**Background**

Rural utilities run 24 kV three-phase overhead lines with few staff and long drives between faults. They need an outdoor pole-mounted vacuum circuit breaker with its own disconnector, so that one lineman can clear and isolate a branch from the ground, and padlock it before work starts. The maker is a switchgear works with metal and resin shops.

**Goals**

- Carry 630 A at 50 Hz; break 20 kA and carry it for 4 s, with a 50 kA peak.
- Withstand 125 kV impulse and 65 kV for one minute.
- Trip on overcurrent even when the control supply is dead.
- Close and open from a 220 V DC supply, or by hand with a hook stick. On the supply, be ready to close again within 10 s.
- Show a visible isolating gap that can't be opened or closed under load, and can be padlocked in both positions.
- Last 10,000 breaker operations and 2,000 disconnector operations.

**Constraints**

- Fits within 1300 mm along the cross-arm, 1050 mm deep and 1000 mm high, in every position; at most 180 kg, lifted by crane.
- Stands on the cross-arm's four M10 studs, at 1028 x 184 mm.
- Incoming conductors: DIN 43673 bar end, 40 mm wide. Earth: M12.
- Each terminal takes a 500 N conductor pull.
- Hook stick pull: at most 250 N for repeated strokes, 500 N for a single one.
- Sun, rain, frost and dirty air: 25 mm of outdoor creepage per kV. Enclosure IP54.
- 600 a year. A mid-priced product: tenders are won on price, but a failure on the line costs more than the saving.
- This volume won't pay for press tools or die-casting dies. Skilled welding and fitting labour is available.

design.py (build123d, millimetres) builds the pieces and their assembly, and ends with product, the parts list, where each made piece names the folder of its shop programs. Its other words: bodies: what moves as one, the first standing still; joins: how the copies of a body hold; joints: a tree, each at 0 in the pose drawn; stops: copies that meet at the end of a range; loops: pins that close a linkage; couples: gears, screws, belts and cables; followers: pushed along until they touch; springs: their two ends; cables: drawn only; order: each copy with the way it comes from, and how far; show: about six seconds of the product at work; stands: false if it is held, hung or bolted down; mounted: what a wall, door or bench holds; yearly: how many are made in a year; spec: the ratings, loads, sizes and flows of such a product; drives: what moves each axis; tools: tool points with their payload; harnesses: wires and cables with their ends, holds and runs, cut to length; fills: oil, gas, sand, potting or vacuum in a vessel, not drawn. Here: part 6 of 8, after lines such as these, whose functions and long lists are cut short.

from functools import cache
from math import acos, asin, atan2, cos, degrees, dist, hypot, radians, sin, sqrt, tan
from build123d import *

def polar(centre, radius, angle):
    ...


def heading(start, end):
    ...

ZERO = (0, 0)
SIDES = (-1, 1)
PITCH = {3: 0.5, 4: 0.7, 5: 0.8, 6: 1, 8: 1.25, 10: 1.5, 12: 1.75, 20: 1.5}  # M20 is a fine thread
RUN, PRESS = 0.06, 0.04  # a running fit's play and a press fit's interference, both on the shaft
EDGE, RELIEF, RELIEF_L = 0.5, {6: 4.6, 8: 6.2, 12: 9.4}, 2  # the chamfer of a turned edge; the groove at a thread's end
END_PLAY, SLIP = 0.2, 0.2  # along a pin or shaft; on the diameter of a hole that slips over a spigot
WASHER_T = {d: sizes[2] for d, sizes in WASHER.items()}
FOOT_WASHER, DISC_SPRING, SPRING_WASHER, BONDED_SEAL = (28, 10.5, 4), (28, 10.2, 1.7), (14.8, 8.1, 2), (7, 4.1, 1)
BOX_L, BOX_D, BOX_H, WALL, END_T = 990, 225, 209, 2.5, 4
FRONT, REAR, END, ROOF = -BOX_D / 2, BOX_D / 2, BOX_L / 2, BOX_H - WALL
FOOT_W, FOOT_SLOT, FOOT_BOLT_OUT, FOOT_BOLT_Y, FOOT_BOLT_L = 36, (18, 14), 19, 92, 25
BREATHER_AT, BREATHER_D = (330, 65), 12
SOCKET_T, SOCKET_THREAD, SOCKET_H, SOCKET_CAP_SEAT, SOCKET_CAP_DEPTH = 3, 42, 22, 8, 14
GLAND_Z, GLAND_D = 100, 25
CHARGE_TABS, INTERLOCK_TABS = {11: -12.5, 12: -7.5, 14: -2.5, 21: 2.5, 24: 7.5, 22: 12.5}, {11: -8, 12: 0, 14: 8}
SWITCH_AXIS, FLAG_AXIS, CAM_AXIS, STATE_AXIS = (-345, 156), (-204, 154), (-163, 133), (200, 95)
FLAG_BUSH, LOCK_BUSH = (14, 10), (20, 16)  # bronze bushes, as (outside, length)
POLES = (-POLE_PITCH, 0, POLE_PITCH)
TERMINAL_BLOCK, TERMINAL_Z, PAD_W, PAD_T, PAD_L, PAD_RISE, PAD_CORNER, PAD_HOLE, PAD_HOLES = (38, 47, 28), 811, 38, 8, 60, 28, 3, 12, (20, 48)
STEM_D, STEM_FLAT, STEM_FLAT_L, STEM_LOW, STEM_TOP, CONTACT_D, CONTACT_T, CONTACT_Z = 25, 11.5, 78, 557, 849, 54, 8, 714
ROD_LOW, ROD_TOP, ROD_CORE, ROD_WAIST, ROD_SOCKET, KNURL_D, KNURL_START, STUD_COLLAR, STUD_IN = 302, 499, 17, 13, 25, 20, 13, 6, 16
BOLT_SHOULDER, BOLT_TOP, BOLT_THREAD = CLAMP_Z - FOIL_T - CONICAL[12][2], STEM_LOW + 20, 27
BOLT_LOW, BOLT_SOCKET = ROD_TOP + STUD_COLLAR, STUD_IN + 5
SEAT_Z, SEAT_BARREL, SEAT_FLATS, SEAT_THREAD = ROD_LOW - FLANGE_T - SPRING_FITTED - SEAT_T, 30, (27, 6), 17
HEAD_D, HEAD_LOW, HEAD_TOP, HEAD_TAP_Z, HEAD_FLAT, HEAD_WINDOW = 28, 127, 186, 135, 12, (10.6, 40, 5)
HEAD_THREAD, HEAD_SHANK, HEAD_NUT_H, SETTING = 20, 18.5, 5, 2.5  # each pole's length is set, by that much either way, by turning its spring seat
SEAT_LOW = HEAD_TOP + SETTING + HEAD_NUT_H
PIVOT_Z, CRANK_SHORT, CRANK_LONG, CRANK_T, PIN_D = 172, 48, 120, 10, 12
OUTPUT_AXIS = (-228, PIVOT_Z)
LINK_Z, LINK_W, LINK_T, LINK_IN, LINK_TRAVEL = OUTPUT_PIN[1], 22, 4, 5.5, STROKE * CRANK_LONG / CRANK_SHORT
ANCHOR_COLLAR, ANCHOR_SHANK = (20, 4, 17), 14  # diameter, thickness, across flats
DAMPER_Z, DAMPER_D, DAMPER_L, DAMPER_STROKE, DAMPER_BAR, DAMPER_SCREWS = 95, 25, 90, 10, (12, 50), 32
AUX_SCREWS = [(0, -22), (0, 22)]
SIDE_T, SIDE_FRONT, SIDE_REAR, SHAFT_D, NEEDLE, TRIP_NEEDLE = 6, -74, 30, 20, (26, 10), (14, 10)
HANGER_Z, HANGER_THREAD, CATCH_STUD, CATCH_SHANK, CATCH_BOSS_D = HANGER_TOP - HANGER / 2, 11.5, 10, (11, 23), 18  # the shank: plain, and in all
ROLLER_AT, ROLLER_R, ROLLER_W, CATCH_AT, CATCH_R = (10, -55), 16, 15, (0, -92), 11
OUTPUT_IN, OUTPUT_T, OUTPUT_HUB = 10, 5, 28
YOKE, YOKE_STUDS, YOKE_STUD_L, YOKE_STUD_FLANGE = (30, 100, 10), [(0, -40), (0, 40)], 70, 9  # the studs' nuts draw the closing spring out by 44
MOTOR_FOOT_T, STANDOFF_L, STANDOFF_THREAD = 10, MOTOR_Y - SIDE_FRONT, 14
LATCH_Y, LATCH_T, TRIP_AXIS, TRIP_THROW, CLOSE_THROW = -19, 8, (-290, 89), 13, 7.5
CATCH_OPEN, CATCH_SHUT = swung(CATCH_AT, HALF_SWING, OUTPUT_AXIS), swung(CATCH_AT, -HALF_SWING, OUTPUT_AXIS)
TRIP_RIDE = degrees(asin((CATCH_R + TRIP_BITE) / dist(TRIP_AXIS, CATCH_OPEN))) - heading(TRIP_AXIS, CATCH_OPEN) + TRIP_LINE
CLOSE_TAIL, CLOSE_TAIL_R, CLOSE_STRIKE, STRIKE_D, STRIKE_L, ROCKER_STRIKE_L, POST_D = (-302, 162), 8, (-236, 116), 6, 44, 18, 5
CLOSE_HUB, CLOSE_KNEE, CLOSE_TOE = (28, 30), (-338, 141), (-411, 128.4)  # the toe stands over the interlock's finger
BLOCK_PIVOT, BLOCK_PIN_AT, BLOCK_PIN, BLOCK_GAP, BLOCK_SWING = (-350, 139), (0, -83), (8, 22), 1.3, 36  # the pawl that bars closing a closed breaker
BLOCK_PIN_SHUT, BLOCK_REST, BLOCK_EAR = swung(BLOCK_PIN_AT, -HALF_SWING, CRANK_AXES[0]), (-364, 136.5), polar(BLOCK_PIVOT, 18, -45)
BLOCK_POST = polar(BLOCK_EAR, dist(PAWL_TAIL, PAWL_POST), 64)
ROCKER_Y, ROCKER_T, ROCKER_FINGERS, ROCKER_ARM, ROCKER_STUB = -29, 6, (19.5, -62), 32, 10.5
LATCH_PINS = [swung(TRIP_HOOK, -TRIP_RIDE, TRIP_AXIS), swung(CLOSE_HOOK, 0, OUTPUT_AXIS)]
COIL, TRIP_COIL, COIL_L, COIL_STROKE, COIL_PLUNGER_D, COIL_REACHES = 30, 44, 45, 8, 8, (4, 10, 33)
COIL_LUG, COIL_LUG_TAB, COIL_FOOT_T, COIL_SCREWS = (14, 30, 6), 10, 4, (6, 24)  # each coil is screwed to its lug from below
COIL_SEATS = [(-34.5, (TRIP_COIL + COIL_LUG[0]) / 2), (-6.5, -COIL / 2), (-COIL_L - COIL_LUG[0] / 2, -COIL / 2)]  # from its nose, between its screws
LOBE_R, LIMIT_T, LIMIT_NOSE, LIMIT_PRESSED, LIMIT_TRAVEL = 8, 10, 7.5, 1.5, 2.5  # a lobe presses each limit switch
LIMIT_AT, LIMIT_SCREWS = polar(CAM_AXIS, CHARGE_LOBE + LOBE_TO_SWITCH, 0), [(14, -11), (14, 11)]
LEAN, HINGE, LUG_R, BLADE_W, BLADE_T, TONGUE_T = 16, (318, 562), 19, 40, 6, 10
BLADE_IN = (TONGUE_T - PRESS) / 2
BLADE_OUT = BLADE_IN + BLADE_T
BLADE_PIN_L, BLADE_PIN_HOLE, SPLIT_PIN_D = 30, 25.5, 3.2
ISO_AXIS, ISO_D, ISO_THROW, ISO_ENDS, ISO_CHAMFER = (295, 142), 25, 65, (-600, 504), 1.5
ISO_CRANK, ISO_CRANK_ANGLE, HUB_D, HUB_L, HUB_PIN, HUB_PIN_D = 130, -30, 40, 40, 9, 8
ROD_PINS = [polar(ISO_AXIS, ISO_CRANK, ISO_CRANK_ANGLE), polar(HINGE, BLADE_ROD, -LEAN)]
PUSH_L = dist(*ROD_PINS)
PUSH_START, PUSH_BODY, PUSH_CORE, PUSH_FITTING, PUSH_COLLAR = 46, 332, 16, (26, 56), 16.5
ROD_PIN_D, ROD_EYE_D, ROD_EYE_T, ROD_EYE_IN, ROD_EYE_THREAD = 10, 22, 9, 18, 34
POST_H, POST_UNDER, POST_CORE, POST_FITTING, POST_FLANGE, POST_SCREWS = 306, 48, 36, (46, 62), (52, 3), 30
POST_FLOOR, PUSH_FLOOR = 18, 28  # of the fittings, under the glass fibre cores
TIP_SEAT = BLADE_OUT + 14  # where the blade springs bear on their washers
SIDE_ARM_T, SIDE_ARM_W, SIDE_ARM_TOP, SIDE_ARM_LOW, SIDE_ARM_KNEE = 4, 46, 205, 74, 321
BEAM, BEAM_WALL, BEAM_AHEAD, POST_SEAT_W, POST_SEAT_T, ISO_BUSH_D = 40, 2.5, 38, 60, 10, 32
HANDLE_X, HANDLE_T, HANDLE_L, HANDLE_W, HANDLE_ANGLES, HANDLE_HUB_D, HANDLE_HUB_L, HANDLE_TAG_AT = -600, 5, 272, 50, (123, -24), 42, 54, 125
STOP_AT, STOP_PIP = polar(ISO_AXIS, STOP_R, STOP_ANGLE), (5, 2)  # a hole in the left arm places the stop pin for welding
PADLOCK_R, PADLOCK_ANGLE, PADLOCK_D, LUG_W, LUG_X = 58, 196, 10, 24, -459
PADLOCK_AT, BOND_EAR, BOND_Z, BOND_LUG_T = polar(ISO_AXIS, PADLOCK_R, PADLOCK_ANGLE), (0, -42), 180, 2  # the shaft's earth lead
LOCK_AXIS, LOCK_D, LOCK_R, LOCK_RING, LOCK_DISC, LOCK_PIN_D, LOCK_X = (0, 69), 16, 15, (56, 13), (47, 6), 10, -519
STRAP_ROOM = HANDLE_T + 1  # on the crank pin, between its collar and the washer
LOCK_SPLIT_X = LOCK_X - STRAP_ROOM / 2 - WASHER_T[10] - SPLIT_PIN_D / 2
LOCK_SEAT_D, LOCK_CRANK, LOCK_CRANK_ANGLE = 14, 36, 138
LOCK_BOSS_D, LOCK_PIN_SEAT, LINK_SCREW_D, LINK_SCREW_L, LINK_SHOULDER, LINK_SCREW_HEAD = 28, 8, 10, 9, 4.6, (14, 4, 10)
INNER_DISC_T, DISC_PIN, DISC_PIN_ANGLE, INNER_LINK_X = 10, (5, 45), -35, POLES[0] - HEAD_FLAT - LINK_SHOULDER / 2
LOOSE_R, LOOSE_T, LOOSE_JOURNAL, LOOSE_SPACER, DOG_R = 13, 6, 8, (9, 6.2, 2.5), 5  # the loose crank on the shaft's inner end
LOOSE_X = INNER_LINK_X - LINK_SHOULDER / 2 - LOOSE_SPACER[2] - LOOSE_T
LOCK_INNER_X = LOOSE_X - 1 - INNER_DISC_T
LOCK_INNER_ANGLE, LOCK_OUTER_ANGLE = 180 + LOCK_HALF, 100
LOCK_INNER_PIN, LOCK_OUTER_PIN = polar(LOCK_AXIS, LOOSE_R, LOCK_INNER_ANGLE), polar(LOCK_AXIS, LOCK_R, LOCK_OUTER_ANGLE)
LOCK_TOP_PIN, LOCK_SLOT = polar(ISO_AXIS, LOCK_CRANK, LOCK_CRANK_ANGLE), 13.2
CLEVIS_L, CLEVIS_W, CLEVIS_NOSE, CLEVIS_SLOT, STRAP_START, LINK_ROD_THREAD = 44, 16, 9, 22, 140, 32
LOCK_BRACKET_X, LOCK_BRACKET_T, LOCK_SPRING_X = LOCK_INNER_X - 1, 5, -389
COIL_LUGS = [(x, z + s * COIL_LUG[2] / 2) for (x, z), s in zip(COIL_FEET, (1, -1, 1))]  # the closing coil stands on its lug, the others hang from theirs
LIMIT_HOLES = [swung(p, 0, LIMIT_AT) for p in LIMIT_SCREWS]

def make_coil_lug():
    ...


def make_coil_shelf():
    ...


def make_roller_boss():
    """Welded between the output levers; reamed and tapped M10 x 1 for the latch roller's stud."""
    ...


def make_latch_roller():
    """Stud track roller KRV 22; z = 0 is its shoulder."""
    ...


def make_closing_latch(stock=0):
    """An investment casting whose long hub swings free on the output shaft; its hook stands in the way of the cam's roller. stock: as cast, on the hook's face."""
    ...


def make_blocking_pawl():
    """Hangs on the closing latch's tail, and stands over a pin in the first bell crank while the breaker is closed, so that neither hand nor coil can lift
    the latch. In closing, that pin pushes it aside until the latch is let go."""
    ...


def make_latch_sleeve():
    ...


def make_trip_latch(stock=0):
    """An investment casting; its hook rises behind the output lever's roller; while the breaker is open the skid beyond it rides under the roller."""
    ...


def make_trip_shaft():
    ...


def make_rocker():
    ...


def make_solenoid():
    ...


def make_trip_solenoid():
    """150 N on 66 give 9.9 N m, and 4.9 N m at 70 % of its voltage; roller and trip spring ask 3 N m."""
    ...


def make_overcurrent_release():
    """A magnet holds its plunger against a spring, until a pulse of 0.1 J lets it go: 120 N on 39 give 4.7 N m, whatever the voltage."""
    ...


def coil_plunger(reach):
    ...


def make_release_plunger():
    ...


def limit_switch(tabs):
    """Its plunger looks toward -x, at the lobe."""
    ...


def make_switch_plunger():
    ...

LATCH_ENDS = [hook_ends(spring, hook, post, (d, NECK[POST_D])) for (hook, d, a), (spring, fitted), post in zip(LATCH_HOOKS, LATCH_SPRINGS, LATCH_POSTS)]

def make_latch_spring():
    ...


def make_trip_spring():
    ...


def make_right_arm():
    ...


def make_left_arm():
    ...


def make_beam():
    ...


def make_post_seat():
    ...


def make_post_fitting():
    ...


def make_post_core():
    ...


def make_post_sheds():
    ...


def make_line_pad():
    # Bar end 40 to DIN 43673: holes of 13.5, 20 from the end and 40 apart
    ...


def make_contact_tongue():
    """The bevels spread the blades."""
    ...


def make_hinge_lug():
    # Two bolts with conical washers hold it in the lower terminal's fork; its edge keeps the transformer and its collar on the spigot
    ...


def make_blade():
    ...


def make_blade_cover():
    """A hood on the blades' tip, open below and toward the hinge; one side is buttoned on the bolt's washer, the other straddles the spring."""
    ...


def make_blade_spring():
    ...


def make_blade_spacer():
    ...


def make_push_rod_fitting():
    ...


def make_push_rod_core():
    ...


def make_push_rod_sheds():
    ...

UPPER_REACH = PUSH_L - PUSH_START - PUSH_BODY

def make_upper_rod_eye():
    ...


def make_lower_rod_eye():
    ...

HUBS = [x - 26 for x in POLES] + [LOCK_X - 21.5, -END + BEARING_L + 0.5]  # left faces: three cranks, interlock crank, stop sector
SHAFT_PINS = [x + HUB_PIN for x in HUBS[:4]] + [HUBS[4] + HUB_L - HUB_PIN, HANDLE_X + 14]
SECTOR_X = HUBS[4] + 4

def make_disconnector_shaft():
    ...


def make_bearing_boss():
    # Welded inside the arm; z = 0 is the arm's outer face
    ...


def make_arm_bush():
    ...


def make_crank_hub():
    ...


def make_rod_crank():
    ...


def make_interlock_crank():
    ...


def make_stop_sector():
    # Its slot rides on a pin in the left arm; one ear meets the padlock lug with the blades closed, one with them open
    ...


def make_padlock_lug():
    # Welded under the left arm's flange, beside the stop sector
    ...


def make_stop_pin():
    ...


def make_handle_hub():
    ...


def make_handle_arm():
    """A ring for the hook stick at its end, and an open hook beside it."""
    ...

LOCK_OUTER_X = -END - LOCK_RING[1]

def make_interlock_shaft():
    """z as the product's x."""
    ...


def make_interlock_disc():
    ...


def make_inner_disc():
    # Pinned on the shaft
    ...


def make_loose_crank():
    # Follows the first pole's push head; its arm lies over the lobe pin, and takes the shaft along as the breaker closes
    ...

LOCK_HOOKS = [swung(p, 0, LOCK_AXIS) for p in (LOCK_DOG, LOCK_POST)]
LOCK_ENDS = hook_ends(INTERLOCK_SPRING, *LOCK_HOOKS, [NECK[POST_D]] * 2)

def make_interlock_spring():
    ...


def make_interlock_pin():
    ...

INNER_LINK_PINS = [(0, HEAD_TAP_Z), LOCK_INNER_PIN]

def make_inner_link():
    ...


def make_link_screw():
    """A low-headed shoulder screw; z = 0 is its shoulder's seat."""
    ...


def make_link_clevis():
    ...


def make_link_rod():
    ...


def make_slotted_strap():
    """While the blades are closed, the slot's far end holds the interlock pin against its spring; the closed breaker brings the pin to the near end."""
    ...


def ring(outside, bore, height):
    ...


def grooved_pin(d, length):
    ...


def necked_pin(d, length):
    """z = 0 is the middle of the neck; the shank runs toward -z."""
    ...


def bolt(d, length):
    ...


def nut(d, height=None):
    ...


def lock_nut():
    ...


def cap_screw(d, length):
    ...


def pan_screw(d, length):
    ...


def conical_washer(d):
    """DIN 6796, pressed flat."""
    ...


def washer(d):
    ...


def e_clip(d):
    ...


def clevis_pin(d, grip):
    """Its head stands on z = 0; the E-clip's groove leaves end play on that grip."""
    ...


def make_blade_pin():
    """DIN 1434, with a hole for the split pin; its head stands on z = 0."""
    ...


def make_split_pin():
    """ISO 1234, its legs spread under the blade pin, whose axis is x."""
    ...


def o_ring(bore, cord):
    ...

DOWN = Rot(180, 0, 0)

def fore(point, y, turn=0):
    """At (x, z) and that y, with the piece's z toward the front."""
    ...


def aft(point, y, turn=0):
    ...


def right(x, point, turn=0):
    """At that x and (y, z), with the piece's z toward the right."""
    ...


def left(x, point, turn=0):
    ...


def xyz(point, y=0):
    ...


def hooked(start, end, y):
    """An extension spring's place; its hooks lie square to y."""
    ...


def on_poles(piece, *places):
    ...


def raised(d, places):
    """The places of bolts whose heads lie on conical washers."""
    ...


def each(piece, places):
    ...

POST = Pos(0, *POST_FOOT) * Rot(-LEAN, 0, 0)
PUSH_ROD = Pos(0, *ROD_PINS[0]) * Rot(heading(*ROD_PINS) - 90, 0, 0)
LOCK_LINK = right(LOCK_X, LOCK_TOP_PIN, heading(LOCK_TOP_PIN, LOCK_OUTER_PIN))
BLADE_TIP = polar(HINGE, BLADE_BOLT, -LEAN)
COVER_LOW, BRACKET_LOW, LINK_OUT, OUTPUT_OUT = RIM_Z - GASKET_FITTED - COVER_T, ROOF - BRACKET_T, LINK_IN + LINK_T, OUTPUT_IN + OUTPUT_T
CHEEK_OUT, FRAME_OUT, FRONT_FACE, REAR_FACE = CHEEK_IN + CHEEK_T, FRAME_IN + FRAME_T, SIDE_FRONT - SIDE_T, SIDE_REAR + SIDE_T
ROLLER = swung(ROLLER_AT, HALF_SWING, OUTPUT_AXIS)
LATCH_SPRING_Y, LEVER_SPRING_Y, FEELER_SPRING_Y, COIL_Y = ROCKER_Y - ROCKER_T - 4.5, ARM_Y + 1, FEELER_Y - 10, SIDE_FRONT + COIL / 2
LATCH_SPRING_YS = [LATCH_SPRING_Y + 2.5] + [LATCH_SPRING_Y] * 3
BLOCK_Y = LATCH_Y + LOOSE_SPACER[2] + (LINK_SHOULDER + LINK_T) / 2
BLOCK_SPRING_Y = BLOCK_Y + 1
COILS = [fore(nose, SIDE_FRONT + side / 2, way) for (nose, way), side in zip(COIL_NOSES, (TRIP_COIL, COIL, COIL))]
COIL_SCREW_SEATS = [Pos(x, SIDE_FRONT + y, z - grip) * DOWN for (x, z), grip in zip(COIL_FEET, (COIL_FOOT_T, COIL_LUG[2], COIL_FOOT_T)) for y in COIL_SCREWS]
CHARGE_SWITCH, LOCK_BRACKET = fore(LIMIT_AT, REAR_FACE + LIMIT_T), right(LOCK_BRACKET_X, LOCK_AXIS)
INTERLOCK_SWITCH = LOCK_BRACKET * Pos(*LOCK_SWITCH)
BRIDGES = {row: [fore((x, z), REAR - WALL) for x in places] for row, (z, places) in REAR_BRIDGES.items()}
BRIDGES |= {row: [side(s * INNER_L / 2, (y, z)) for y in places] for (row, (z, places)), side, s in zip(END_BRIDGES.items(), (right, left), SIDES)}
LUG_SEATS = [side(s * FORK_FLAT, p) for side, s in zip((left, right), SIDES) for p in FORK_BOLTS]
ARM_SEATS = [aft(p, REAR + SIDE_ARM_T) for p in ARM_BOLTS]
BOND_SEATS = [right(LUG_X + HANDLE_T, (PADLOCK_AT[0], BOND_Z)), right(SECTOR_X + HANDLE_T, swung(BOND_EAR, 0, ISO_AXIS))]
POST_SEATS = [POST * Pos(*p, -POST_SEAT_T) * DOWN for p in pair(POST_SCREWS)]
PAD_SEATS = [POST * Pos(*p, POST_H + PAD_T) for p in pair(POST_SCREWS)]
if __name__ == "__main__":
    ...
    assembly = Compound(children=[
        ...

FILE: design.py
        fore(ROLLER, ROLLER_W / 2) * ring(2 * ROLLER_R, PIN_D, ROLLER_W),  # Cam roller-1
        *[side(ROLLER, s * ROLLER_W / 2) * washer(12) for side, s in zip((fore, aft), SIDES)],  # Roller washer
        aft(ROLLER, OUTPUT_OUT) * clevis_pin(PIN_D, 2 * OUTPUT_OUT),  # Roller pin-1
        fore(ROLLER, -OUTPUT_OUT - END_PLAY, 180) * e_clip(PIN_D),  # Roller clip-1
        fore(CATCH_OPEN, -OUTPUT_OUT) * make_latch_roller(),  # Latch roller-1
        fore(CATCH_OPEN, OUTPUT_IN) * make_roller_boss(),  # Roller boss-1
        fore(OUTPUT_AXIS, LATCH_Y) * make_closing_latch(),  # Closing latch-1
        fore(BLOCK_PIVOT, BLOCK_Y) * make_blocking_pawl(),  # Blocking pawl-1
        aft(BLOCK_REST, LATCH_Y - LATCH_T) * grooved_pin(POST_D, 14),  # Blocking rest-1
        aft(BLOCK_POST, BLOCK_SPRING_Y) * necked_pin(POST_D, 16),  # Blocking post-1
        fore(OUTPUT_AXIS, LATCH_Y - CLOSE_HUB[1] - END_PLAY) * make_latch_sleeve(),  # Latch sleeve-1
        fore(TRIP_AXIS, LATCH_Y, -TRIP_RIDE) * make_trip_latch(),  # Trip latch-1
        fore(TRIP_AXIS, 0) * make_trip_shaft(),  # Trip shaft-1
        *[fore(p, y) * necked_pin(POST_D, 22) for p, y in zip(LATCH_PINS, LATCH_SPRING_YS)],  # Latch pin
        hooked(*LATCH_ENDS[0], LATCH_SPRING_YS[0]) * make_trip_spring(),  # Trip spring-1
        *[hooked(*ends, LATCH_SPRING_Y) * make_latch_spring() for ends in LATCH_ENDS[1:]],  # Latch spring
        fore(SWITCH_AXIS, ROCKER_Y) * make_rocker(),  # Rocker-1
        aft(SWITCH_AXIS, ROCKER_Y) * nut(8),  # Rocker nut-1
        COILS[0] * make_trip_solenoid(),  # Trip solenoid-1
        COILS[0] * coil_plunger(COIL_REACHES[0]),  # Trip plunger-1
        COILS[1] * make_solenoid(),  # Solenoid-1
        COILS[1] * coil_plunger(COIL_REACHES[1]),  # Solenoid plunger-1
        COILS[2] * make_overcurrent_release(),  # Overcurrent release-1
        COILS[2] * make_release_plunger(),  # Release plunger-1
        *each(make_coil_lug(), [Pos(*xyz(p, SIDE_FRONT)) for p in COIL_LUGS[::2]]),  # Coil lug
        Pos(*xyz(COIL_LUGS[1], SIDE_FRONT)) * make_coil_shelf(),  # Coil shelf-1
        *each(cap_screw(4, 10), COIL_SCREW_SEATS),  # Solenoid screw
        CHARGE_SWITCH * limit_switch(CHARGE_TABS),  # Charge switch-1
        CHARGE_SWITCH * make_switch_plunger(),  # Switch plunger-1
        *[aft(p, REAR_FACE + LIMIT_T) * pan_screw(3, 16) for p in LIMIT_HOLES],  # Switch screw

        Pos(END, 0, 0) * make_right_arm(),  # Right arm-1
        Pos(-END, 0, 0) * make_left_arm(),  # Left arm-1
        *each(conical_washer(10), ARM_SEATS),  # Arm washer
        *each(bolt(10, 20), raised(10, ARM_SEATS)),  # Arm bolt
        POST * Pos(0, -BEAM_AHEAD, -POST_SEAT_T - BEAM / 2) * Rot(0, 90, 0) * make_beam(),  # Beam-1
        *on_poles(make_post_seat(), POST),  # Post seat
        right(SIDE_ARM_T - END, STOP_AT) * make_stop_pin(),  # Stop pin-1
        *each(make_bearing_boss(), [left(-END, ISO_AXIS), right(END, ISO_AXIS)]),  # Bearing boss
        *each(make_arm_bush(), [left(-END, ISO_AXIS), right(END, ISO_AXIS)]),  # Arm bush
        *on_poles(make_post_fitting(), POST, POST * Pos(0, 0, POST_H) * DOWN),  # Post fitting
        *on_poles(make_post_core(), POST * Pos(0, 0, POST_FLOOR)),  # Post core
        *on_poles(make_post_sheds(), POST),  # Post sheds
        *on_poles(conical_washer(8), *POST_SEATS),  # Post washer
        *on_poles(bolt(8, 20), *raised(8, POST_SEATS)),  # Post bolt
        *on_poles(make_line_pad(), POST * Pos(0, 0, POST_H)),  # Line pad
        *on_poles(make_contact_tongue(), POST * Pos(0, 0, POST_H + PAD_T)),  # Contact tongue
        *on_poles(conical_washer(8), *PAD_SEATS),  # Pad washer
        *on_poles(cap_screw(8, 20), *raised(8, PAD_SEATS)),  # Pad screw
        *on_poles(make_hinge_lug()),  # Hinge lug
        *on_poles(conical_washer(8), *LUG_SEATS),  # Lug washer
        *on_poles(bolt(8, 35), *raised(8, LUG_SEATS[:2])),  # Lug bolt
        *on_poles(nut(8), *raised(8, LUG_SEATS[2:])),  # Lug nut
        *on_poles(make_blade(), right(-BLADE_OUT, HINGE, -LEAN), right(BLADE_IN, HINGE, -LEAN)),  # Blade
        *on_poles(ring(*DISC_SPRING), left(-BLADE_OUT, HINGE), right(BLADE_OUT, HINGE)),  # Disc spring
        *on_poles(bolt(10, 40), left(-BLADE_OUT - DISC_SPRING[2], HINGE)),  # Hinge bolt
        *on_poles(lock_nut(), right(BLADE_OUT + DISC_SPRING[2], HINGE)),  # Hinge nut
        *on_poles(make_blade_spacer(), right(0.3 - TONGUE_T / 2, BLADE_TIP)),  # Blade spacer
        *on_poles(make_blade_spring(), left(-BLADE_OUT, BLADE_TIP), right(BLADE_OUT, BLADE_TIP)),  # Blade spring
        right(POLES[0], BLADE_TIP, -LEAN) * make_blade_cover(),  # Yellow blade cover-1
        right(POLES[1], BLADE_TIP, -LEAN) * make_blade_cover(),  # Green blade cover-1
        right(POLES[2], BLADE_TIP, -LEAN) * make_blade_cover(),  # Red blade cover-1
        *on_poles(bolt(10, 70), left(-TIP_SEAT - WASHER_T[10], BLADE_TIP)),  # Blade bolt
        *on_poles(washer(10), left(-TIP_SEAT, BLADE_TIP), right(TIP_SEAT, BLADE_TIP)),  # Tip washer
        *on_poles(lock_nut(), right(TIP_SEAT + WASHER_T[10], BLADE_TIP)),  # Blade nut
        *on_poles(make_push_rod_fitting(), PUSH_ROD * Pos(0, 0, PUSH_START), PUSH_ROD * Pos(0, 0, PUSH_START + PUSH_BODY) * DOWN),  # Push rod fitting
        *on_poles(make_push_rod_core(), PUSH_ROD * Pos(0, 0, PUSH_START + PUSH_FLOOR)),  # Push rod core
        *on_poles(make_push_rod_sheds(), PUSH_ROD * Pos(0, 0, PUSH_START)),  # Push rod sheds
        *on_poles(make_lower_rod_eye(), PUSH_ROD * DOWN),  # Lower rod eye
        *on_poles(make_upper_rod_eye(), PUSH_ROD * Pos(0, 0, PUSH_L)),  # Upper rod eye
        *on_poles(nut(12), PUSH_ROD * Pos(0, 0, PUSH_START) * DOWN, PUSH_ROD * Pos(0, 0, PUSH_START + PUSH_BODY)),  # Eye nut
        *on_poles(make_blade_pin(), left(-BLADE_OUT, ROD_PINS[1])),  # Blade pin
        *on_poles(washer(10), right(BLADE_OUT, ROD_PINS[1])),  # Blade washer
        *on_poles(make_split_pin(), Pos(BLADE_PIN_HOLE - BLADE_OUT, *ROD_PINS[1])),  # Split pin
        *on_poles(clevis_pin(ROD_PIN_D, TONGUE_T + 2 * HANDLE_T), left(-TONGUE_T / 2 - HANDLE_T, ROD_PINS[0])),  # Rod pin
        *on_poles(e_clip(ROD_PIN_D), right(TONGUE_T / 2 + HANDLE_T + END_PLAY, ROD_PINS[0], 90)),  # Rod clip
        right(0, ISO_AXIS) * make_disconnector_shaft(),  # Disconnector shaft-1
        *each(make_crank_hub(), [right(x, ISO_AXIS) for x in HUBS[:4]] + [left(HUBS[4] + HUB_L, ISO_AXIS)]),  # Crank hub
        *on_poles(make_rod_crank(), right(-TONGUE_T / 2 - HANDLE_T, ISO_AXIS, ISO_CRANK_ANGLE), right(TONGUE_T / 2, ISO_AXIS, ISO_CRANK_ANGLE)),  # Rod crank
        right(LOCK_X - HANDLE_T / 2, ISO_AXIS, LOCK_CRANK_ANGLE) * make_interlock_crank(),  # Interlock crank-1
        right(SECTOR_X, ISO_AXIS) * make_stop_sector(),  # Stop sector-1
        right(LUG_X, ZERO) * make_padlock_lug(),  # Padlock lug-1
        *each(bolt(8, 16), [seat * Pos(0, 0, BOND_LUG_T) for seat in raised(8, BOND_SEATS)]),  # Bond bolt
        *each(conical_washer(8), [seat * Pos(0, 0, BOND_LUG_T) for seat in BOND_SEATS]),  # Bond washer
        *each(nut(8), [seat * Pos(0, 0, -HANDLE_T) * DOWN for seat in BOND_SEATS]),  # Bond nut
        *[fore((x, ISO_AXIS[1]), ISO_AXIS[0] + HUB_D / 2) * ring(HUB_PIN_D, HUB_PIN_D - 3, HUB_D) for x in SHAFT_PINS],  # Hub pin
        right(HANDLE_X, ISO_AXIS) * make_handle_hub(),  # Handle hub-1
        *each(make_handle_arm(), [side(HANDLE_X - HANDLE_T, ISO_AXIS, a) for side, a in zip((left, right), HANDLE_ANGLES)]),  # Handle arm

        LOCK_LINK * make_link_clevis(),  # Link clevis-1
        LOCK_LINK * Pos(CLEVIS_L, 0, 0) * Rot(0, 90, 0) * nut(10),  # Clevis nut-1
        LOCK_LINK * make_link_rod(),  # Link rod-1
        LOCK_LINK * make_slotted_strap(),  # Slotted strap-1
        left(LOCK_X - CLEVIS_W / 2, LOCK_TOP_PIN) * clevis_pin(ROD_PIN_D, CLEVIS_W),  # Clevis pin-1
        right(LOCK_X + CLEVIS_W / 2 + END_PLAY, LOCK_TOP_PIN, -90) * e_clip(ROD_PIN_D),  # Clevis clip-1
        *each(ring(LOCK_BUSH[0] + PRESS, LOCK_D, LOCK_BUSH[1]), [right(LOCK_OUTER_X + LOCK_DISC[1] + 0.5, LOCK_AXIS), left(LOCK_INNER_X - 0.5, LOCK_AXIS)]),  # Interlock bush

        right(0, LOCK_AXIS, DISC_PIN_ANGLE) * make_interlock_shaft(),  # Interlock shaft-1
        right(-END, LOCK_AXIS) * o_ring(13.5, 1.5),  # Interlock seal-1
        right(LOCK_OUTER_X, LOCK_AXIS, LOCK_OUTER_ANGLE) * make_interlock_disc(),  # Interlock disc-1
        right(LOCK_INNER_X, LOCK_AXIS) * make_inner_disc(),  # Inner disc-1
        right(LOCK_INNER_X + INNER_DISC_T / 2, LOCK_AXIS, DISC_PIN_ANGLE) * fore(ZERO, DISC_PIN[1] / 2) * ring(DISC_PIN[0], 3, DISC_PIN[1]),  # Disc pin-1
        left(LOCK_OUTER_X, LOCK_OUTER_PIN) * make_interlock_pin(),  # Interlock pin-1
        left(LOCK_X - STRAP_ROOM / 2, LOCK_OUTER_PIN) * washer(10),  # Strap washer-1
        Pos(LOCK_SPLIT_X, *LOCK_OUTER_PIN) * make_split_pin(),  # Split pin-4
        right(INNER_LINK_X - LINK_T / 2, INNER_LINK_PINS[0], heading(*INNER_LINK_PINS)) * make_inner_link(),  # Inner link-1
        *each(make_link_screw(), [left(POLES[0] - HEAD_FLAT, INNER_LINK_PINS[0]), right(LOOSE_X + LOOSE_T + LOOSE_SPACER[2], LOCK_INNER_PIN)]),  # Link screw
        aft(BLOCK_PIVOT, LATCH_Y + LOOSE_SPACER[2]) * make_link_screw(),  # Link screw-3
        right(LOOSE_X, LOCK_AXIS) * make_loose_crank(),  # Loose crank-1
        *each(ring(*LOOSE_SPACER), [right(LOOSE_X + LOOSE_T, LOCK_INNER_PIN), aft(BLOCK_PIVOT, LATCH_Y)]),  # Link screw spacer
        right(LOOSE_X + LOOSE_T + 0.05, LOCK_AXIS, 90) * e_clip(LOOSE_JOURNAL),  # Loose crank clip-1
        right(LOCK_SPRING_X, LOCK_HOOKS[0]) * necked_pin(POST_D, 28),  # Lobe pin-1
        right(LOCK_SPRING_X, LOCK_HOOKS[1]) * necked_pin(POST_D, 35),  # Interlock post-1
        Pos(LOCK_SPRING_X, 0, 0) * Rot(0, 0, 90) * hooked(*LOCK_ENDS, 0) * make_interlock_spring(),  # Interlock spring-1
        INTERLOCK_SWITCH * limit_switch(INTERLOCK_TABS),  # Interlock switch-1
        INTERLOCK_SWITCH * make_switch_plunger(),  # Interlock plunger-1
        *[INTERLOCK_SWITCH * Pos(*p, LIMIT_T) * pan_screw(3, 16) for p in LIMIT_SCREWS],  # Interlock switch screw
    ])


# ---------------------------------------------------------------- pieces

GREY, POLE_GREY, YELLOW, GREEN, RED = "#b4c4d2 paint", "#8f9393 plastic", "#f0c832", "#1fae9c", "#e0303c"
S235, S355, STAINLESS, COPPER, ZINC = "mild steel S235", "structural steel S355", "stainless steel 304", "copper ETP", "zinc steel"
PHASES = {"Yellow": YELLOW, "Green": GREEN, "Red": RED}


def made(material, finish, *names, **more):
    return {name: {"folder": name.lower().replace(" ", "_").replace("-", "_"), "material": material, "finish": finish, **more} for name in names}


def bought(what, *names, **more):
    return {name: {"bought": what, **more} for name in names}


def thread(d, start, end, male=False, pitch=None):
    return {"male": male, "d": d, "pitch": pitch or PITCH[d], "from": list(start), "to": list(end)}


def tapped(d, places, start, end, **more):
    return [thread(d, (*p, start), (*p, end), **more) for p in places]


MOTOR = "worm gear motor 220 V DC 70 W, 32 rpm, 10 N m"
SOLENOID = "push solenoid 220 V DC 330 W short duty, 8 mm stroke, 80 N, with return spring"
TRIP_SOLENOID = "push solenoid 220 V DC 330 W short duty, frame 44, 8 mm stroke, 150 N, with return spring"
RELEASE = "flux-transfer trip solenoid 24 V DC 10 ohm, 0.1 J pulse, 8 mm stroke, 120 N, with sprung reset collar"
FREEWHEEL = "roller freewheel AS 20, 20 x 47 x 14, 40 N m"
COIL_TAPS = [thread(4, *[(COIL_SEATS[1][0], depth - COIL / 2, COIL / 2 - y) for depth in (0, 5)]) for y in COIL_SCREWS]

pieces = {
    **made(S235, GREY, "Box shell", "Right end plate", "Left end plate", "Long rim", "Short rim", "Lifting eye", "Blind boss", "Earth boss", "Pointer boss",
           "Interlock boss", "Nameplate bracket", "Position bracket", "Interlock bracket", "Bottom cover", "Beam", "Stop pin", "Bearing boss",
           "Wall post", "Tie bridge", "Bush boss", "Plate post", "Wall pin", "Roof bar", "Nut bar", "Padlock lug", "Wall lug"),
    **made(S355, GREY, "Right arm", "Left arm", "Post seat"),
    **made(S235, ZINC, "Pole bracket", "Bracket cheek", "Coil lug", "Coil shelf", "Backstop housing", "Front plate", "Rear plate", "Hanger", "Pillar", "Cam sleeve",
           "Latch sleeve", "Position fork", "Eccentric", "Feeler", "Spring anchor", "Crank hub", "Rod crank", "Interlock crank", "Stop sector",
           "Handle hub", "Slotted strap", "Inner link", "Link spacer", "Anchor yoke", "Bearing ring", "Trip bearing ring"),
    **made(S355, "blackened steel", "Output lever", "Spring crank", "Crank pin"),
    **made(S355, "blackened steel", "Roller boss", threads=tapped(CATCH_STUD, [ZERO], 0, 13, pitch=1)),
    **made(S355, ZINC, "Bell crank", "Link plate", "Reset pin", "Damper cheek", "Cross tie", "Damper bar", "Holding pin", "Handle arm", "Disconnector shaft",
           "Inner disc"),
    **made("steel C45", ZINC, "Spring pin", "Rod plunger", "Lifter pillar"),
    **made("wear steel 450 HB", "blackened steel", "Pawl arm", "Stop arm", "Rocker", "Blocking pawl"),
    **made("steel C45", ZINC, "Anchor stud", threads=tapped(10, [ZERO], 2.5, ANCHOR_SHANK, male=True)),
    **made("alloy steel 42CrMo4", "blackened steel", "Gear wheel", "Pinion", "Motor ratchet", "Hand ratchet", "Pawl", "Motor pawl", "Pawl pin", "Cam pin",
           "Closing roller"),
    **made("case-hardening steel 16MnCr5", "blackened steel", "Camshaft", "Output shaft", "Cam", "Closing latch", "Trip latch", "Trip shaft"),
    **made(STAINLESS, "stainless steel", "Case tray", "Case cover", "Case side", "Open-close lever", "Charging lever", "Lever hub", "Position shaft", "Flag shaft",
           "Switch sleeve", "Pointer sleeve", "Feeler sleeve", "Conduit", "Foil plate", "Blade spacer", "Blade spring"),
    **made("stainless steel 17-4PH", "stainless steel", "Switch shaft", "Charging shaft", "Interlock shaft", "Interlock disc", "Interlock pin"),
    **made(STAINLESS, "#f5b82e paint", "Pointer"),
    **made("spring steel", "blackened steel", "Contact spring"),
    **made("spring steel", ZINC, "Opening spring", "Closing spring", "Pawl spring", "Lever spring", "Feeler spring", "Latch spring", "Trip spring",
           "Interlock spring"),
    **made("rubber EPDM", "black rubber", "Socket gasket"),
    **made("foam", "black rubber", "Cover gasket", "Case gasket"),  # closed-cell EPDM
    **made("aluminium 5052-H32", "#4c5158 paint", "Nameplate"),
    **made("aluminium 5052-H32", RED + " paint", "Position plate", "Earth tag"),
    **made("aluminium 5052-H32", GREEN + " paint", "Charge plate"),
    **made("aluminium 5052-H32", "aluminium", "End tag"),
    **made("aluminium 5052-H32", GREEN + " paint", "Open tag", folder="tag"),
    **made("aluminium 5052-H32", RED + " paint", "Close tag", folder="tag"),
    **made("aluminium 5052-H32", YELLOW + " paint", "Charge tag", folder="tag"),
    **made("FR4", "green", "Delay board"),
    **made("brass C360", "brass", "Shaft bush", "Lever bush", "Foot insert"),
    **made("bronze CuSn12", "bronze", "Head bush", "Arm bush", "Spring eye bush"),
    **made("cast epoxy", "#9a9c98 plastic", "Pole body"),
    **made("cast epoxy", POLE_GREY, "Transformer body"),
    **made("cast epoxy", "#8a3b22 plastic", "Drive rod"),
    **made("silicone HTV", POLE_GREY, "Pole jacket", "Cushion", "Shed collar"),
    **made("silicone HTV", "#85898d plastic", "Push rod sheds"),
    **made("silicone HTV", "#6c6f75 plastic", "Post sheds"),
    **{f"{name} terminal cover": {"folder": "terminal_cover", "material": "silicone", "finish": colour + " plastic"} for name, colour in PHASES.items()},
    **{f"{name} blade cover": {"folder": "blade_cover", "material": "silicone", "finish": colour + " plastic"} for name, colour in PHASES.items()},
    **made("ceramic Al2O3", "white ceramic", "Envelope"),
    **made("stainless steel 304L", "stainless steel", "Fixed cap", "Bellows cap", "Vapour shield"),
    **made("stainless steel 304L", "stainless steel", "End shield", "Bellows shield", folder="shield_cup"),
    **made("stainless steel 316L", "stainless steel", "Bellows"),
    **made("copper-chromium contact", "copper", "Fixed contact", "Moving contact", folder="contact"),
    **made("copper OFHC", "copper", "Fixed stem"),
    **made("copper OFHC", "copper", "Moving stem", threads=tapped(12, [ZERO], STEM_LOW, STEM_LOW + 23)),
    **made("PEEK", "#c9b99a plastic", "Stem guide"),
    **made(COPPER, "tin", "Foil link"),
    **made(COPPER, "silver", "Lower terminal", "Stem clamp", "Upper terminal", "Line pad", "Contact tongue", "Hinge lug", "Blade"),
    **made("alloy steel 42CrMo4", ZINC, "Stem bolt",
           threads=tapped(12, [ZERO], BOLT_TOP - BOLT_THREAD, BOLT_TOP, male=True) + tapped(12, [ZERO], BOLT_LOW, BOLT_LOW + BOLT_SOCKET - 3)),
    **made("steel C45", ZINC, "Rod stud", threads=tapped(12, [ZERO], STUD_COLLAR + RELIEF_L, STUD_COLLAR + STUD_IN, male=True)),
    **made("steel C45", ZINC, "Spring seat", threads=tapped(HEAD_THREAD, [ZERO], SEAT_LOW, SEAT_LOW + SEAT_THREAD)),
    **made("steel C45", ZINC, "Push head",
           threads=[thread(6, (-HEAD_FLAT, 0, HEAD_TAP_Z), (0, 0, HEAD_TAP_Z))] + tapped(HEAD_THREAD, [ZERO], HEAD_TOP + 1, HEAD_TOP + HEAD_SHANK, male=True)),
    **made("grain-oriented electrical steel", "steel", "Transformer core"),
    **made("copper winding", "copper", "Transformer winding"),
    **made("pultruded GRP", "#c8c89a plastic", "Post core", "Push rod core"),
    **made(S235, ZINC, "Post fitting"),
    **made(S235, ZINC, "Push rod fitting", threads=tapped(12, [ZERO], 0, 21)),
    **made(S235, ZINC, "Upper rod eye", threads=tapped(12, [ZERO], -UPPER_REACH - ROD_EYE_IN, ROD_EYE_THREAD - ROD_EYE_IN - UPPER_REACH, male=True)),
    **made(S235, ZINC, "Lower rod eye", threads=tapped(12, [ZERO], -PUSH_START - ROD_EYE_IN, ROD_EYE_THREAD - ROD_EYE_IN - PUSH_START, male=True)),
    **made(S235, ZINC, "Link clevis", threads=[thread(10, (CLEVIS_L, 0, 0), (CLEVIS_SLOT + 1, 0, 0))]),
    **made(S235, ZINC, "Link rod", threads=[thread(10, *[(CLEVIS_L + s * LINK_ROD_THREAD / 2, 0, 0) for s in SIDES], male=True)]),
    **made(S355, ZINC, "Loose crank", threads=tapped(6, [polar(ZERO, LOOSE_R, LOCK_INNER_ANGLE)], 0, LOOSE_T)),
    **made("alloy steel 42CrMo4", "blackened steel", "Link screw", threads=tapped(6, [ZERO], 0, -LINK_SCREW_L, male=True)),

    **bought(MOTOR, "Motor", finish="black paint", grams=1300),
    **bought(MOTOR, "Motor shaft", finish="steel", grams=45),
    **bought(SOLENOID, "Solenoid", finish=ZINC, grams=190, threads=COIL_TAPS),
    **bought(SOLENOID, "Solenoid plunger", finish="steel", grams=20),
    **bought(TRIP_SOLENOID, "Trip solenoid", finish=ZINC, grams=450),
    **bought(TRIP_SOLENOID, "Trip plunger", finish="steel", grams=20),
    **bought(RELEASE, "Overcurrent release", finish=ZINC, grams=190),
    **bought(RELEASE, "Release plunger", finish="steel", grams=50),
    **bought(FREEWHEEL, "Backstop", finish="steel", grams=90),
    **bought(FREEWHEEL, "Backstop hub", finish="steel", grams=40),
    **bought("plunger limit switch 2 CO, 250 V DC 5 A", "Charge switch", finish="black plastic", grams=16),
    **bought("plunger limit switch 2 CO, 250 V DC 5 A", "Switch plunger", finish="steel", grams=2),
    **bought("plunger limit switch 1 CO, 250 V DC 5 A", "Interlock switch", finish="black plastic", grams=12),
    **bought("plunger limit switch 1 CO, 250 V DC 5 A", "Interlock plunger", finish="steel", grams=2),
    **bought("rotary auxiliary switch 2 NO + 2 NC + 2 CO, 250 V 10 A", "Auxiliary switch", finish="black plastic", grams=160,
             threads=tapped(4, AUX_SCREWS, 0, 10)),
    **bought("rotary auxiliary switch 2 NO + 2 NC + 2 CO, 250 V 10 A", "Auxiliary rotor", finish="white plastic", grams=10),
    **bought("oil damper M25x1.5, 10 mm stroke, 50 J", "Damper", finish="blackened steel", grams=270,
             threads=tapped(DAMPER_D, [ZERO], 0, DAMPER_L, male=True, pitch=1.5)),
    **bought("oil damper M25x1.5, 10 mm stroke, 50 J", "Damper plunger", finish="chrome", grams=20),
    **bought("lock nut M25x1.5", "Damper nut", finish=ZINC, grams=14, threads=tapped(DAMPER_D, [ZERO], 0, 6, pitch=1.5)),
    **bought("lock nut M20x1.5, 24 across flats", "Head nut", finish=ZINC, grams=8, threads=tapped(HEAD_THREAD, [ZERO], 0, HEAD_NUT_H)),
    **bought("circular flange socket, 14 pins, 250 V 10 A", "Control socket", finish=ZINC, grams=110,
             threads=tapped(SOCKET_THREAD, [ZERO], 6, SOCKET_H, male=True, pitch=1.5)),
    **bought("screw cap M42x1.5 with chain", "Socket cap", finish="#d5e2ee plastic", grams=18,
             threads=tapped(SOCKET_THREAD, [ZERO], 0, SOCKET_CAP_DEPTH, pitch=1.5)),
    **bought("DIN rail 35 x 7.5 x 210", "Terminal rail", finish=ZINC, grams=70),
    **bought("18 feed-through terminals 4 mm2, 800 V 32 A, with end stops and a bridge between ways 9, 11 and 13", "Terminal strip", finish="grey plastic",
             material="PA6", grams=170),
    **bought("relay module 220 V DC, 1 CO 6 A, with twin terminals and a bridge between 14 and A1", "Anti-pumping relay", finish="grey plastic",
             material="PA6", grams=70),
    **bought("three-phase interposing current transformer 5/0.1 A, 5 VA, for DIN rail", "Interposing transformer", finish="grey plastic", material="PA6", grams=450),
    **bought("capacitor module 680 uF 40 V, for DIN rail", "Trip capacitor", finish="grey plastic", material="PA6", grams=50),
    **bought("self-regulating cabinet heater 120 to 240 V AC or DC, 10 W, touch-safe, for DIN rail", "Heater", finish="black plastic", material="PA6", grams=90),
    **bought("conduit gland M25x1.5 for tube 19", "Gland", finish="nickel", grams=70, threads=tapped(GLAND_D, [ZERO], 0, -10, male=True, pitch=1.5)),
    **bought("gland lock nut M25x1.5", "Gland nut", finish="nickel", grams=12, threads=tapped(GLAND_D, [ZERO], 0, 5, pitch=1.5)),
    **bought("grommet 20 x 14", "Grommet", finish="black rubber", material="rubber", grams=2),
    **bought("zirconium getter ring 44 x 36", "Getter", finish="steel", material="stainless steel 304", grams=3),
    **bought("drawn cup needle bearing HK2010", "Front bearing", "Rear bearing", finish="steel", grams=12),
    **bought("drawn cup needle bearing HK1010", "Trip bearing", finish="steel", grams=4),
    **bought("needle track roller 12 x 32 x 15", "Cam roller", finish="steel", grams=70),
    **bought("stud track roller KRV 22, M10x1", "Latch roller", finish="steel", grams=45,
             threads=tapped(CATCH_STUD, [ZERO], -CATCH_SHANK[0], -CATCH_SHANK[1], male=True, pitch=1)),
    **bought("parallel key DIN 6885 B 6x6x25", "Cam key", finish="steel", grams=7),
    **bought("parallel key DIN 6885 B 6x6x12", "Hand ratchet key", finish="steel", grams=3),
    **bought("parallel key DIN 6885 B 6x6x8", "Motor ratchet key", finish="steel", grams=2),
    **bought("circlip DIN 471 20", "Circlip", finish="blackened steel", grams=2),
    **bought("shim washer DIN 988 20 x 28 x 0.5", "Thrust washer", finish="steel", grams=1.2),
    **bought("grooved clevis pin 12 x 19", "Link pin", finish=ZINC, grams=23),
    **bought("grooved clevis pin 12 x 21", "Pivot pin", finish=ZINC, grams=25),
    **bought("grooved clevis pin 12 x 28", "Head pin", "Anchor pin", finish=ZINC, grams=31),
    **bought("grooved clevis pin 12 x 30", "Output pin", "Roller pin", finish=ZINC, grams=33),
    **bought("stainless grooved clevis pin 10 x 16", "Clevis pin", finish="stainless steel", grams=15),
    **bought("stainless grooved clevis pin 10 x 20", "Rod pin", finish="stainless steel", grams=17),
    **bought("stainless clevis pin DIN 1434 10 x 30", "Blade pin", finish="stainless steel", grams=22),
    **bought("stainless small washer ISO 7092 M10", "Blade washer", "Tip washer", "Strap washer", finish="stainless steel", grams=2),
    **bought("stainless split pin ISO 1234 3.2 x 22", "Split pin", finish="stainless steel", grams=1.2, set=True),
    **bought("stainless spring lock washer DIN 127 B8", "Lever lock washer", finish="stainless steel", grams=1.6),
    **bought("conical safety washer VS 5", "Earth lock washer", finish=ZINC, grams=0.3),
    **bought("stainless spring pin ISO 8752 8 x 40", "Hub pin", finish="stainless steel", grams=10),
    **bought("spring pin ISO 8752 5 x 45", "Disc pin", finish="blackened steel", grams=4),
    **bought("stainless disc spring 28 x 10.2 x 1.25, 2.05 high", "Disc spring", finish="stainless steel", grams=5),  # 1100 N as fitted
    **bought("stud DIN 938 M8 x 30", "Hanger stud", finish=ZINC, grams=13, threads=tapped(8, [ZERO], 0, -8, male=True) + tapped(8, [ZERO], 8, 30, male=True)),
    **bought("weld stud ISO 13918 M6 x 8", "Rail stud", finish="steel", material=S235, grams=2, threads=tapped(6, [ZERO], 1, 8, male=True)),
    **bought("weld stud ISO 13918 M8 x 70", "Yoke stud", finish="steel", material=S235, grams=23, threads=tapped(8, [ZERO], 1, YOKE_STUD_L, male=True)),
    **bought("flanged earthing weld stud M5 x 12", "Earth stud", finish="steel", material=S235, grams=4, threads=tapped(5, [ZERO], 2, 12, male=True)),
    **bought("stainless bonded sealing washer M4", "Socket washer", finish="stainless steel", grams=0.2),
    **bought("nylon spacer 3.1 x 4.5 x 3", "Board spacer", finish="white plastic", grams=0.1),
    **bought("stainless spacer 3.1 x 4.5 x 2", "Tray stop", finish="stainless steel", grams=0.1),
    **bought("stainless spacer 6.2 x 9 x 2.5", "Cover stop", "Link screw spacer", finish="stainless steel", grams=0.7),
    **bought("steel hexagon standoff M6 x 26, male and female", "Motor spacer", finish=ZINC, grams=16,
             threads=tapped(6, [ZERO], 0, -SIDE_T, male=True) + tapped(6, [ZERO], STANDOFF_L, STANDOFF_L - STANDOFF_THREAD)),
    **bought("oiled sintered bronze bush ISO 2795 12 x 14 x 10", "Flag bush", finish="bronze", material="sintered bronze", grams=3),
    **bought("oiled sintered bronze bush ISO 2795 16 x 20 x 16", "Interlock bush", finish="bronze", material="sintered bronze", grams=12),
    **bought("heavy washer DIN 6340 M10", "Foot washer", finish="brass", grams=16),
    **bought("conical spring washer DIN 6796 M8", "Cheek washer", "Post washer", "Pad washer", "Hanger washer", "Plate washer", "Yoke washer", "Bond washer",
             "Foil washer", "Wipe washer", "Cross tie washer", finish=ZINC, grams=3),
    **bought("stainless conical spring washer DIN 6796 M8", "Lug washer", finish="stainless steel", grams=3),
    **bought("conical spring washer DIN 6796 M10", "Pole washer", "Arm washer", finish=ZINC, grams=6.5),
    **bought("conical spring washer DIN 6796 M12", "Stud washer", finish=ZINC, grams=12),
    **bought("breather drain M12x1.5", "Breather", finish="nickel", grams=20, threads=tapped(BREATHER_D, [ZERO], 0, -8, male=True, pitch=1.5)),
    **bought("gland lock nut M12x1.5", "Breather nut", finish="nickel", grams=5, threads=tapped(BREATHER_D, [ZERO], 0, 4, pitch=1.5)),
    **bought("stainless large washer ISO 7093 M5", "Pointer washer", finish="stainless steel", grams=1.5),
    # Screws, studs and nuts that have no spring washer, lock nut or insert are set in threadlocker
    **bought("ISO4017 M6x10", "Cover screw", finish="stainless steel"),
    **bought("ISO4017 M8x16", "Cheek bolt", "Bond bolt", "Plate bolt"),
    **bought("ISO4017 M8x20", "Post bolt", "Cross tie bolt"),
    **bought("ISO4017 M8x35", "Lug bolt", finish="stainless steel"),
    **bought("ISO4017 M10x20", "Arm bolt"),
    **bought("fixing stud M10", "Foot bolt", finish="brass", grams=15, threads=tapped(10, [ZERO], END_T, FOOT_BOLT_L, male=True)),
    **bought("ISO4017 M10x25", "Pole bolt"),
    **bought("ISO4017 M10x40", "Hinge bolt", finish="stainless steel"),
    **bought("ISO4017 M10x70", "Blade bolt", finish="stainless steel"),
    **bought("ISO4017 M12x20", "Earth bolt", finish="stainless steel"),
    **bought("ISO4762 M4x10", "Auxiliary screw", "Solenoid screw"),
    **bought("ISO4762 M6x20", "Motor screw"),
    **bought("ISO4762 M6x16", "Damper bar screw", "Front plate screw"),
    **bought("ISO10642 M6x16", "Rear plate screw"),
    **bought("ISO4762 M6x30", "Terminal screw", finish="stainless steel"),
    **bought("ISO4762 M8x20", "Pad screw", finish="stainless steel"),
    **bought("ISO4762 M8x16", "Wipe screw"),
    **bought("ISO4762 M8x25", "Foil screw"),
    **bought("ISO7045 M3x5", "End tag screw", "Charge plate screw", "Case screw", finish="stainless steel"),
    **bought("ISO7045 M3x6", "Plate screw", finish="stainless steel"),
    **bought("ISO7045 M3x8", "Board screw", finish="stainless steel"),
    **bought("ISO7045 M3x10", "Tray screw", finish="stainless steel"),
    **bought("ISO7045 M3x16", "Switch screw", "Interlock switch screw"),
    **bought("ISO7045 M4x8", "Bush screw", finish="stainless steel"),
    **bought("ISO7045 M4x12", "Socket screw", finish="stainless steel"),
    **bought("ISO7045 M5x8", "Pointer screw", finish="stainless steel"),
    **bought("ISO4032 M3", "Plate nut", finish="stainless steel"),
    **bought("ISO4032 M4", "Socket nut", finish="stainless steel"),
    **bought("ISO4032 M5", "Earth nut"),
    **bought("ISO4032 M6", "Rail nut"),
    **bought("ISO4032 M8", "Hanger nut", "Rocker nut", "Yoke nut", "Bond nut"),
    **bought("ISO4032 M8", "Lug nut", finish="stainless steel"),
    **bought("ISO4032 M10", "Clevis nut", "Anchor nut"),
    **bought("ISO4032 M12", "Eye nut"),
    **bought("ISO4032 M10", "Foot nut", finish="brass"),
    **bought("ISO7040 M10", "Hinge nut", "Blade nut", finish="stainless steel"),
    **bought("DIN1587 M8", "Lever nut", finish="stainless steel"),
    **bought("ISO7089 M8", "Lever washer", finish="stainless steel"),
    **bought("ISO7089 M12", "Earth washer", "Roller washer"),
    **bought("DIN6799 6", "Pawl clip", "Cam pin clip", "Loose crank clip"),
    **bought("DIN6799 8", "Rod clip", "Clevis clip", finish="stainless steel"),
    **bought("DIN6799 9", "Shaft clip", "Pivot clip", "Head clip", "Link clip", "Output clip", "Spring pin clip", "Anchor clip", "Roller clip", "Crank clip"),
    **bought("grooved spring anchor pin 3 x 8, neck 2 x 2", "Ear pin", finish=ZINC, grams=0.4),
    **bought("grooved spring anchor pin 3 x 10, neck 2 x 2", "Tail pin", finish=ZINC, grams=0.5),
    **bought("grooved spring anchor pin 3 x 12, neck 2 x 2", "Hook pin", finish=ZINC, grams=0.6),
    **bought("grooved spring anchor pin 5 x 18, neck 3.5 x 2", "Pawl post", finish=ZINC, grams=2.6),
    **bought("grooved spring anchor pin 5 x 16, neck 3.5 x 2", "Front post", "Blocking post", finish=ZINC, grams=2.3),
    **bought("grooved spring anchor pin 5 x 22, neck 3.5 x 2", "Feeler post", "Latch pin", finish=ZINC, grams=3.3),
    **bought("grooved spring anchor pin 5 x 28, neck 3.5 x 2", "Lobe pin", finish=ZINC, grams=4.2),
    **bought("grooved spring anchor pin 5 x 35, neck 3.5 x 2", "Interlock post", finish=ZINC, grams=5.3),
    **bought("grooved spring anchor pin 5 x 45, neck 3.5 x 2", "Latch post", finish=ZINC, grams=7),
    **bought("grooved pin ISO 8741 5 x 60", "Latch rest", finish=ZINC, grams=9),
    **bought("grooved pin ISO 8741 5 x 14", "Blocking rest", finish=ZINC, grams=2),
    **bought("grooved pin ISO 8741 8 x 22", "Blocking pin", finish=ZINC, grams=8.5),
    **bought("ISO2338 8x16", "Hanger dowel"),
    **bought("RIVET 3x5", "Lever rivet"),
    **bought("RIVET 3x6", "Handle rivet"),
    **bought("ORING 9.5x1.5", "Shaft seal"),
    **bought("ORING 13.5x1.5", "Interlock seal", "Lever seal"),
    **bought("ORING 18x2", "Bolt seal"),
    **bought("ORING 20x1.5", "Bush seal"),
    **bought("ORING 120x4", "Pole seal"),
}


def one(*names):
    return [f"{name}-1" for name in names]


def nth(n, *names):
    return [f"{name}-{n}" for name in names]


def many(name, count, pole=1):
    """That many copies; on a pole, those that belong to it."""
    return [f"{name}-{count * (pole - 1) + k + 1}" for k in range(count)]


PHASE = dict(enumerate("ABC", 1))
COLOUR = dict(enumerate(PHASES, 1))
POLE_X = dict(enumerate(POLES, 1))
BRIDGE_ROWS = [row for row, places in BRIDGES.items() for place in places]
TIES = {row: [f"Tie bridge-{k}" for k, other in enumerate(BRIDGE_ROWS, 1) if other == row] for row in BRIDGES}
REAR_TIES = TIES["lower"] + TIES["upper"]
X, Y, Z, LEFT, FORE, BELOW = [1, 0, 0], [0, 1, 0], [0, 0, 1], [-1, 0, 0], [0, -1, 0], [0, 0, -1]

# ---------------------------------------------------------------- what moves as one

bodies = {
    "frame": one("Box shell"),
    "camshaft": one("Camshaft", "Backstop hub", "Cam key", "Motor ratchet key", "Hand ratchet key", "Cam", "Cam pin", "Cam sleeve", "Eccentric",
                    "Spring crank", "Crank pin", "Spring eye bush", "Crank clip", "Closing roller", "Cam pin clip", "Hand ratchet", "Motor ratchet")
    + one("Circlip") + many("Thrust washer", 4),
    "gear wheel": one("Gear wheel") + nth(2, "Pawl pin", "Pawl clip", "Pawl post", "Pawl spring"),
    "motor shaft": one("Motor shaft", "Pinion"),
    "charging lever": one("Charging shaft", "Pawl arm", "Pawl pin", "Pawl clip", "Pawl post", "Pawl spring", "Ear pin", "Charging lever", "Charge tag")
    + nth(2, "Lever seal", "Lever hub", "Lever washer", "Lever lock washer", "Lever nut") + many("Lever rivet", 2, 3),
    "hand pawl": nth(1, "Pawl", "Tail pin"),
    "motor pawl": ["Motor pawl-1", "Tail pin-2"],
    "holding pawl": ["Pawl-2", "Tail pin-3"],
    "charge flag": one("Flag shaft", "Feeler", "Feeler sleeve") + nth(2, "Pointer", "Pointer washer", "Pointer screw", "Shaft seal", "Shaft clip")
    + nth(3, "Hook pin"),
    "open-close lever": one("Switch shaft", "Switch sleeve", "Open-close lever", "Rocker", "Rocker nut", "Stop arm", "Lever seal", "Lever hub", "Lever washer",
                            "Lever lock washer", "Lever nut", "Open tag", "Close tag")
    + many("Lever rivet", 4) + many("Hook pin", 2),
    "closing latch": one("Closing latch", "Blocking rest", "Blocking post") + nth(2, "Latch pin", "Link screw spacer") + ["Link screw-3", "Pawl spring-4"],
    "blocking pawl": ["Blocking pawl-1", "Ear pin-2"],
    "trip latch": one("Trip latch", "Trip shaft", "Latch pin"),
    "trip plunger": one("Trip plunger"),
    "closing plunger": one("Solenoid plunger"),
    "release plunger": one("Release plunger"),
    "switch plunger": one("Switch plunger"),
    "interlock plunger": one("Interlock plunger"),
    "damper plunger": one("Damper plunger"),
    "output lever": one("Output shaft", "Cam roller", "Roller pin", "Roller clip", "Latch roller", "Roller boss", "Latch sleeve") + many("Output lever", 2)
    + many("Roller washer", 2),
    "link plates": many("Link plate", 2) + many("Link pin", 3) + many("Link clip", 3) + many("Link spacer", 2)
    + one("Output pin", "Output clip", "Spring pin", "Spring pin clip", "Reset pin"),
    "position flag": one("Position shaft", "Pointer sleeve", "Position fork", "Auxiliary rotor", "Pointer", "Pointer washer", "Pointer screw",
                         "Shaft seal", "Shaft clip"),
    "inner link": one("Inner link"),
    "interlock shaft": one("Interlock shaft", "Interlock seal", "Interlock pin", "Strap washer", "Interlock disc", "Inner disc", "Disc pin", "Lobe pin")
    + one("Loose crank clip") + nth(4, "Split pin"),
    "loose crank": one("Loose crank", "Link screw spacer") + nth(2, "Link screw"),
    "interlock link": one("Link clevis", "Clevis nut", "Link rod", "Slotted strap", "Clevis pin", "Clevis clip"),
    "disconnector shaft": one("Disconnector shaft", "Interlock crank", "Stop sector", "Handle hub") + many("Crank hub", 5) + many("Rod crank", 6)
    + many("Hub pin", 6) + many("Handle arm", 2) + nth(2, "Bond bolt", "Bond washer", "Bond nut")
    + nth(2, "Open tag", "Close tag") + many("Handle rivet", 4) + many("Rod pin", 3) + many("Rod clip", 3),
}
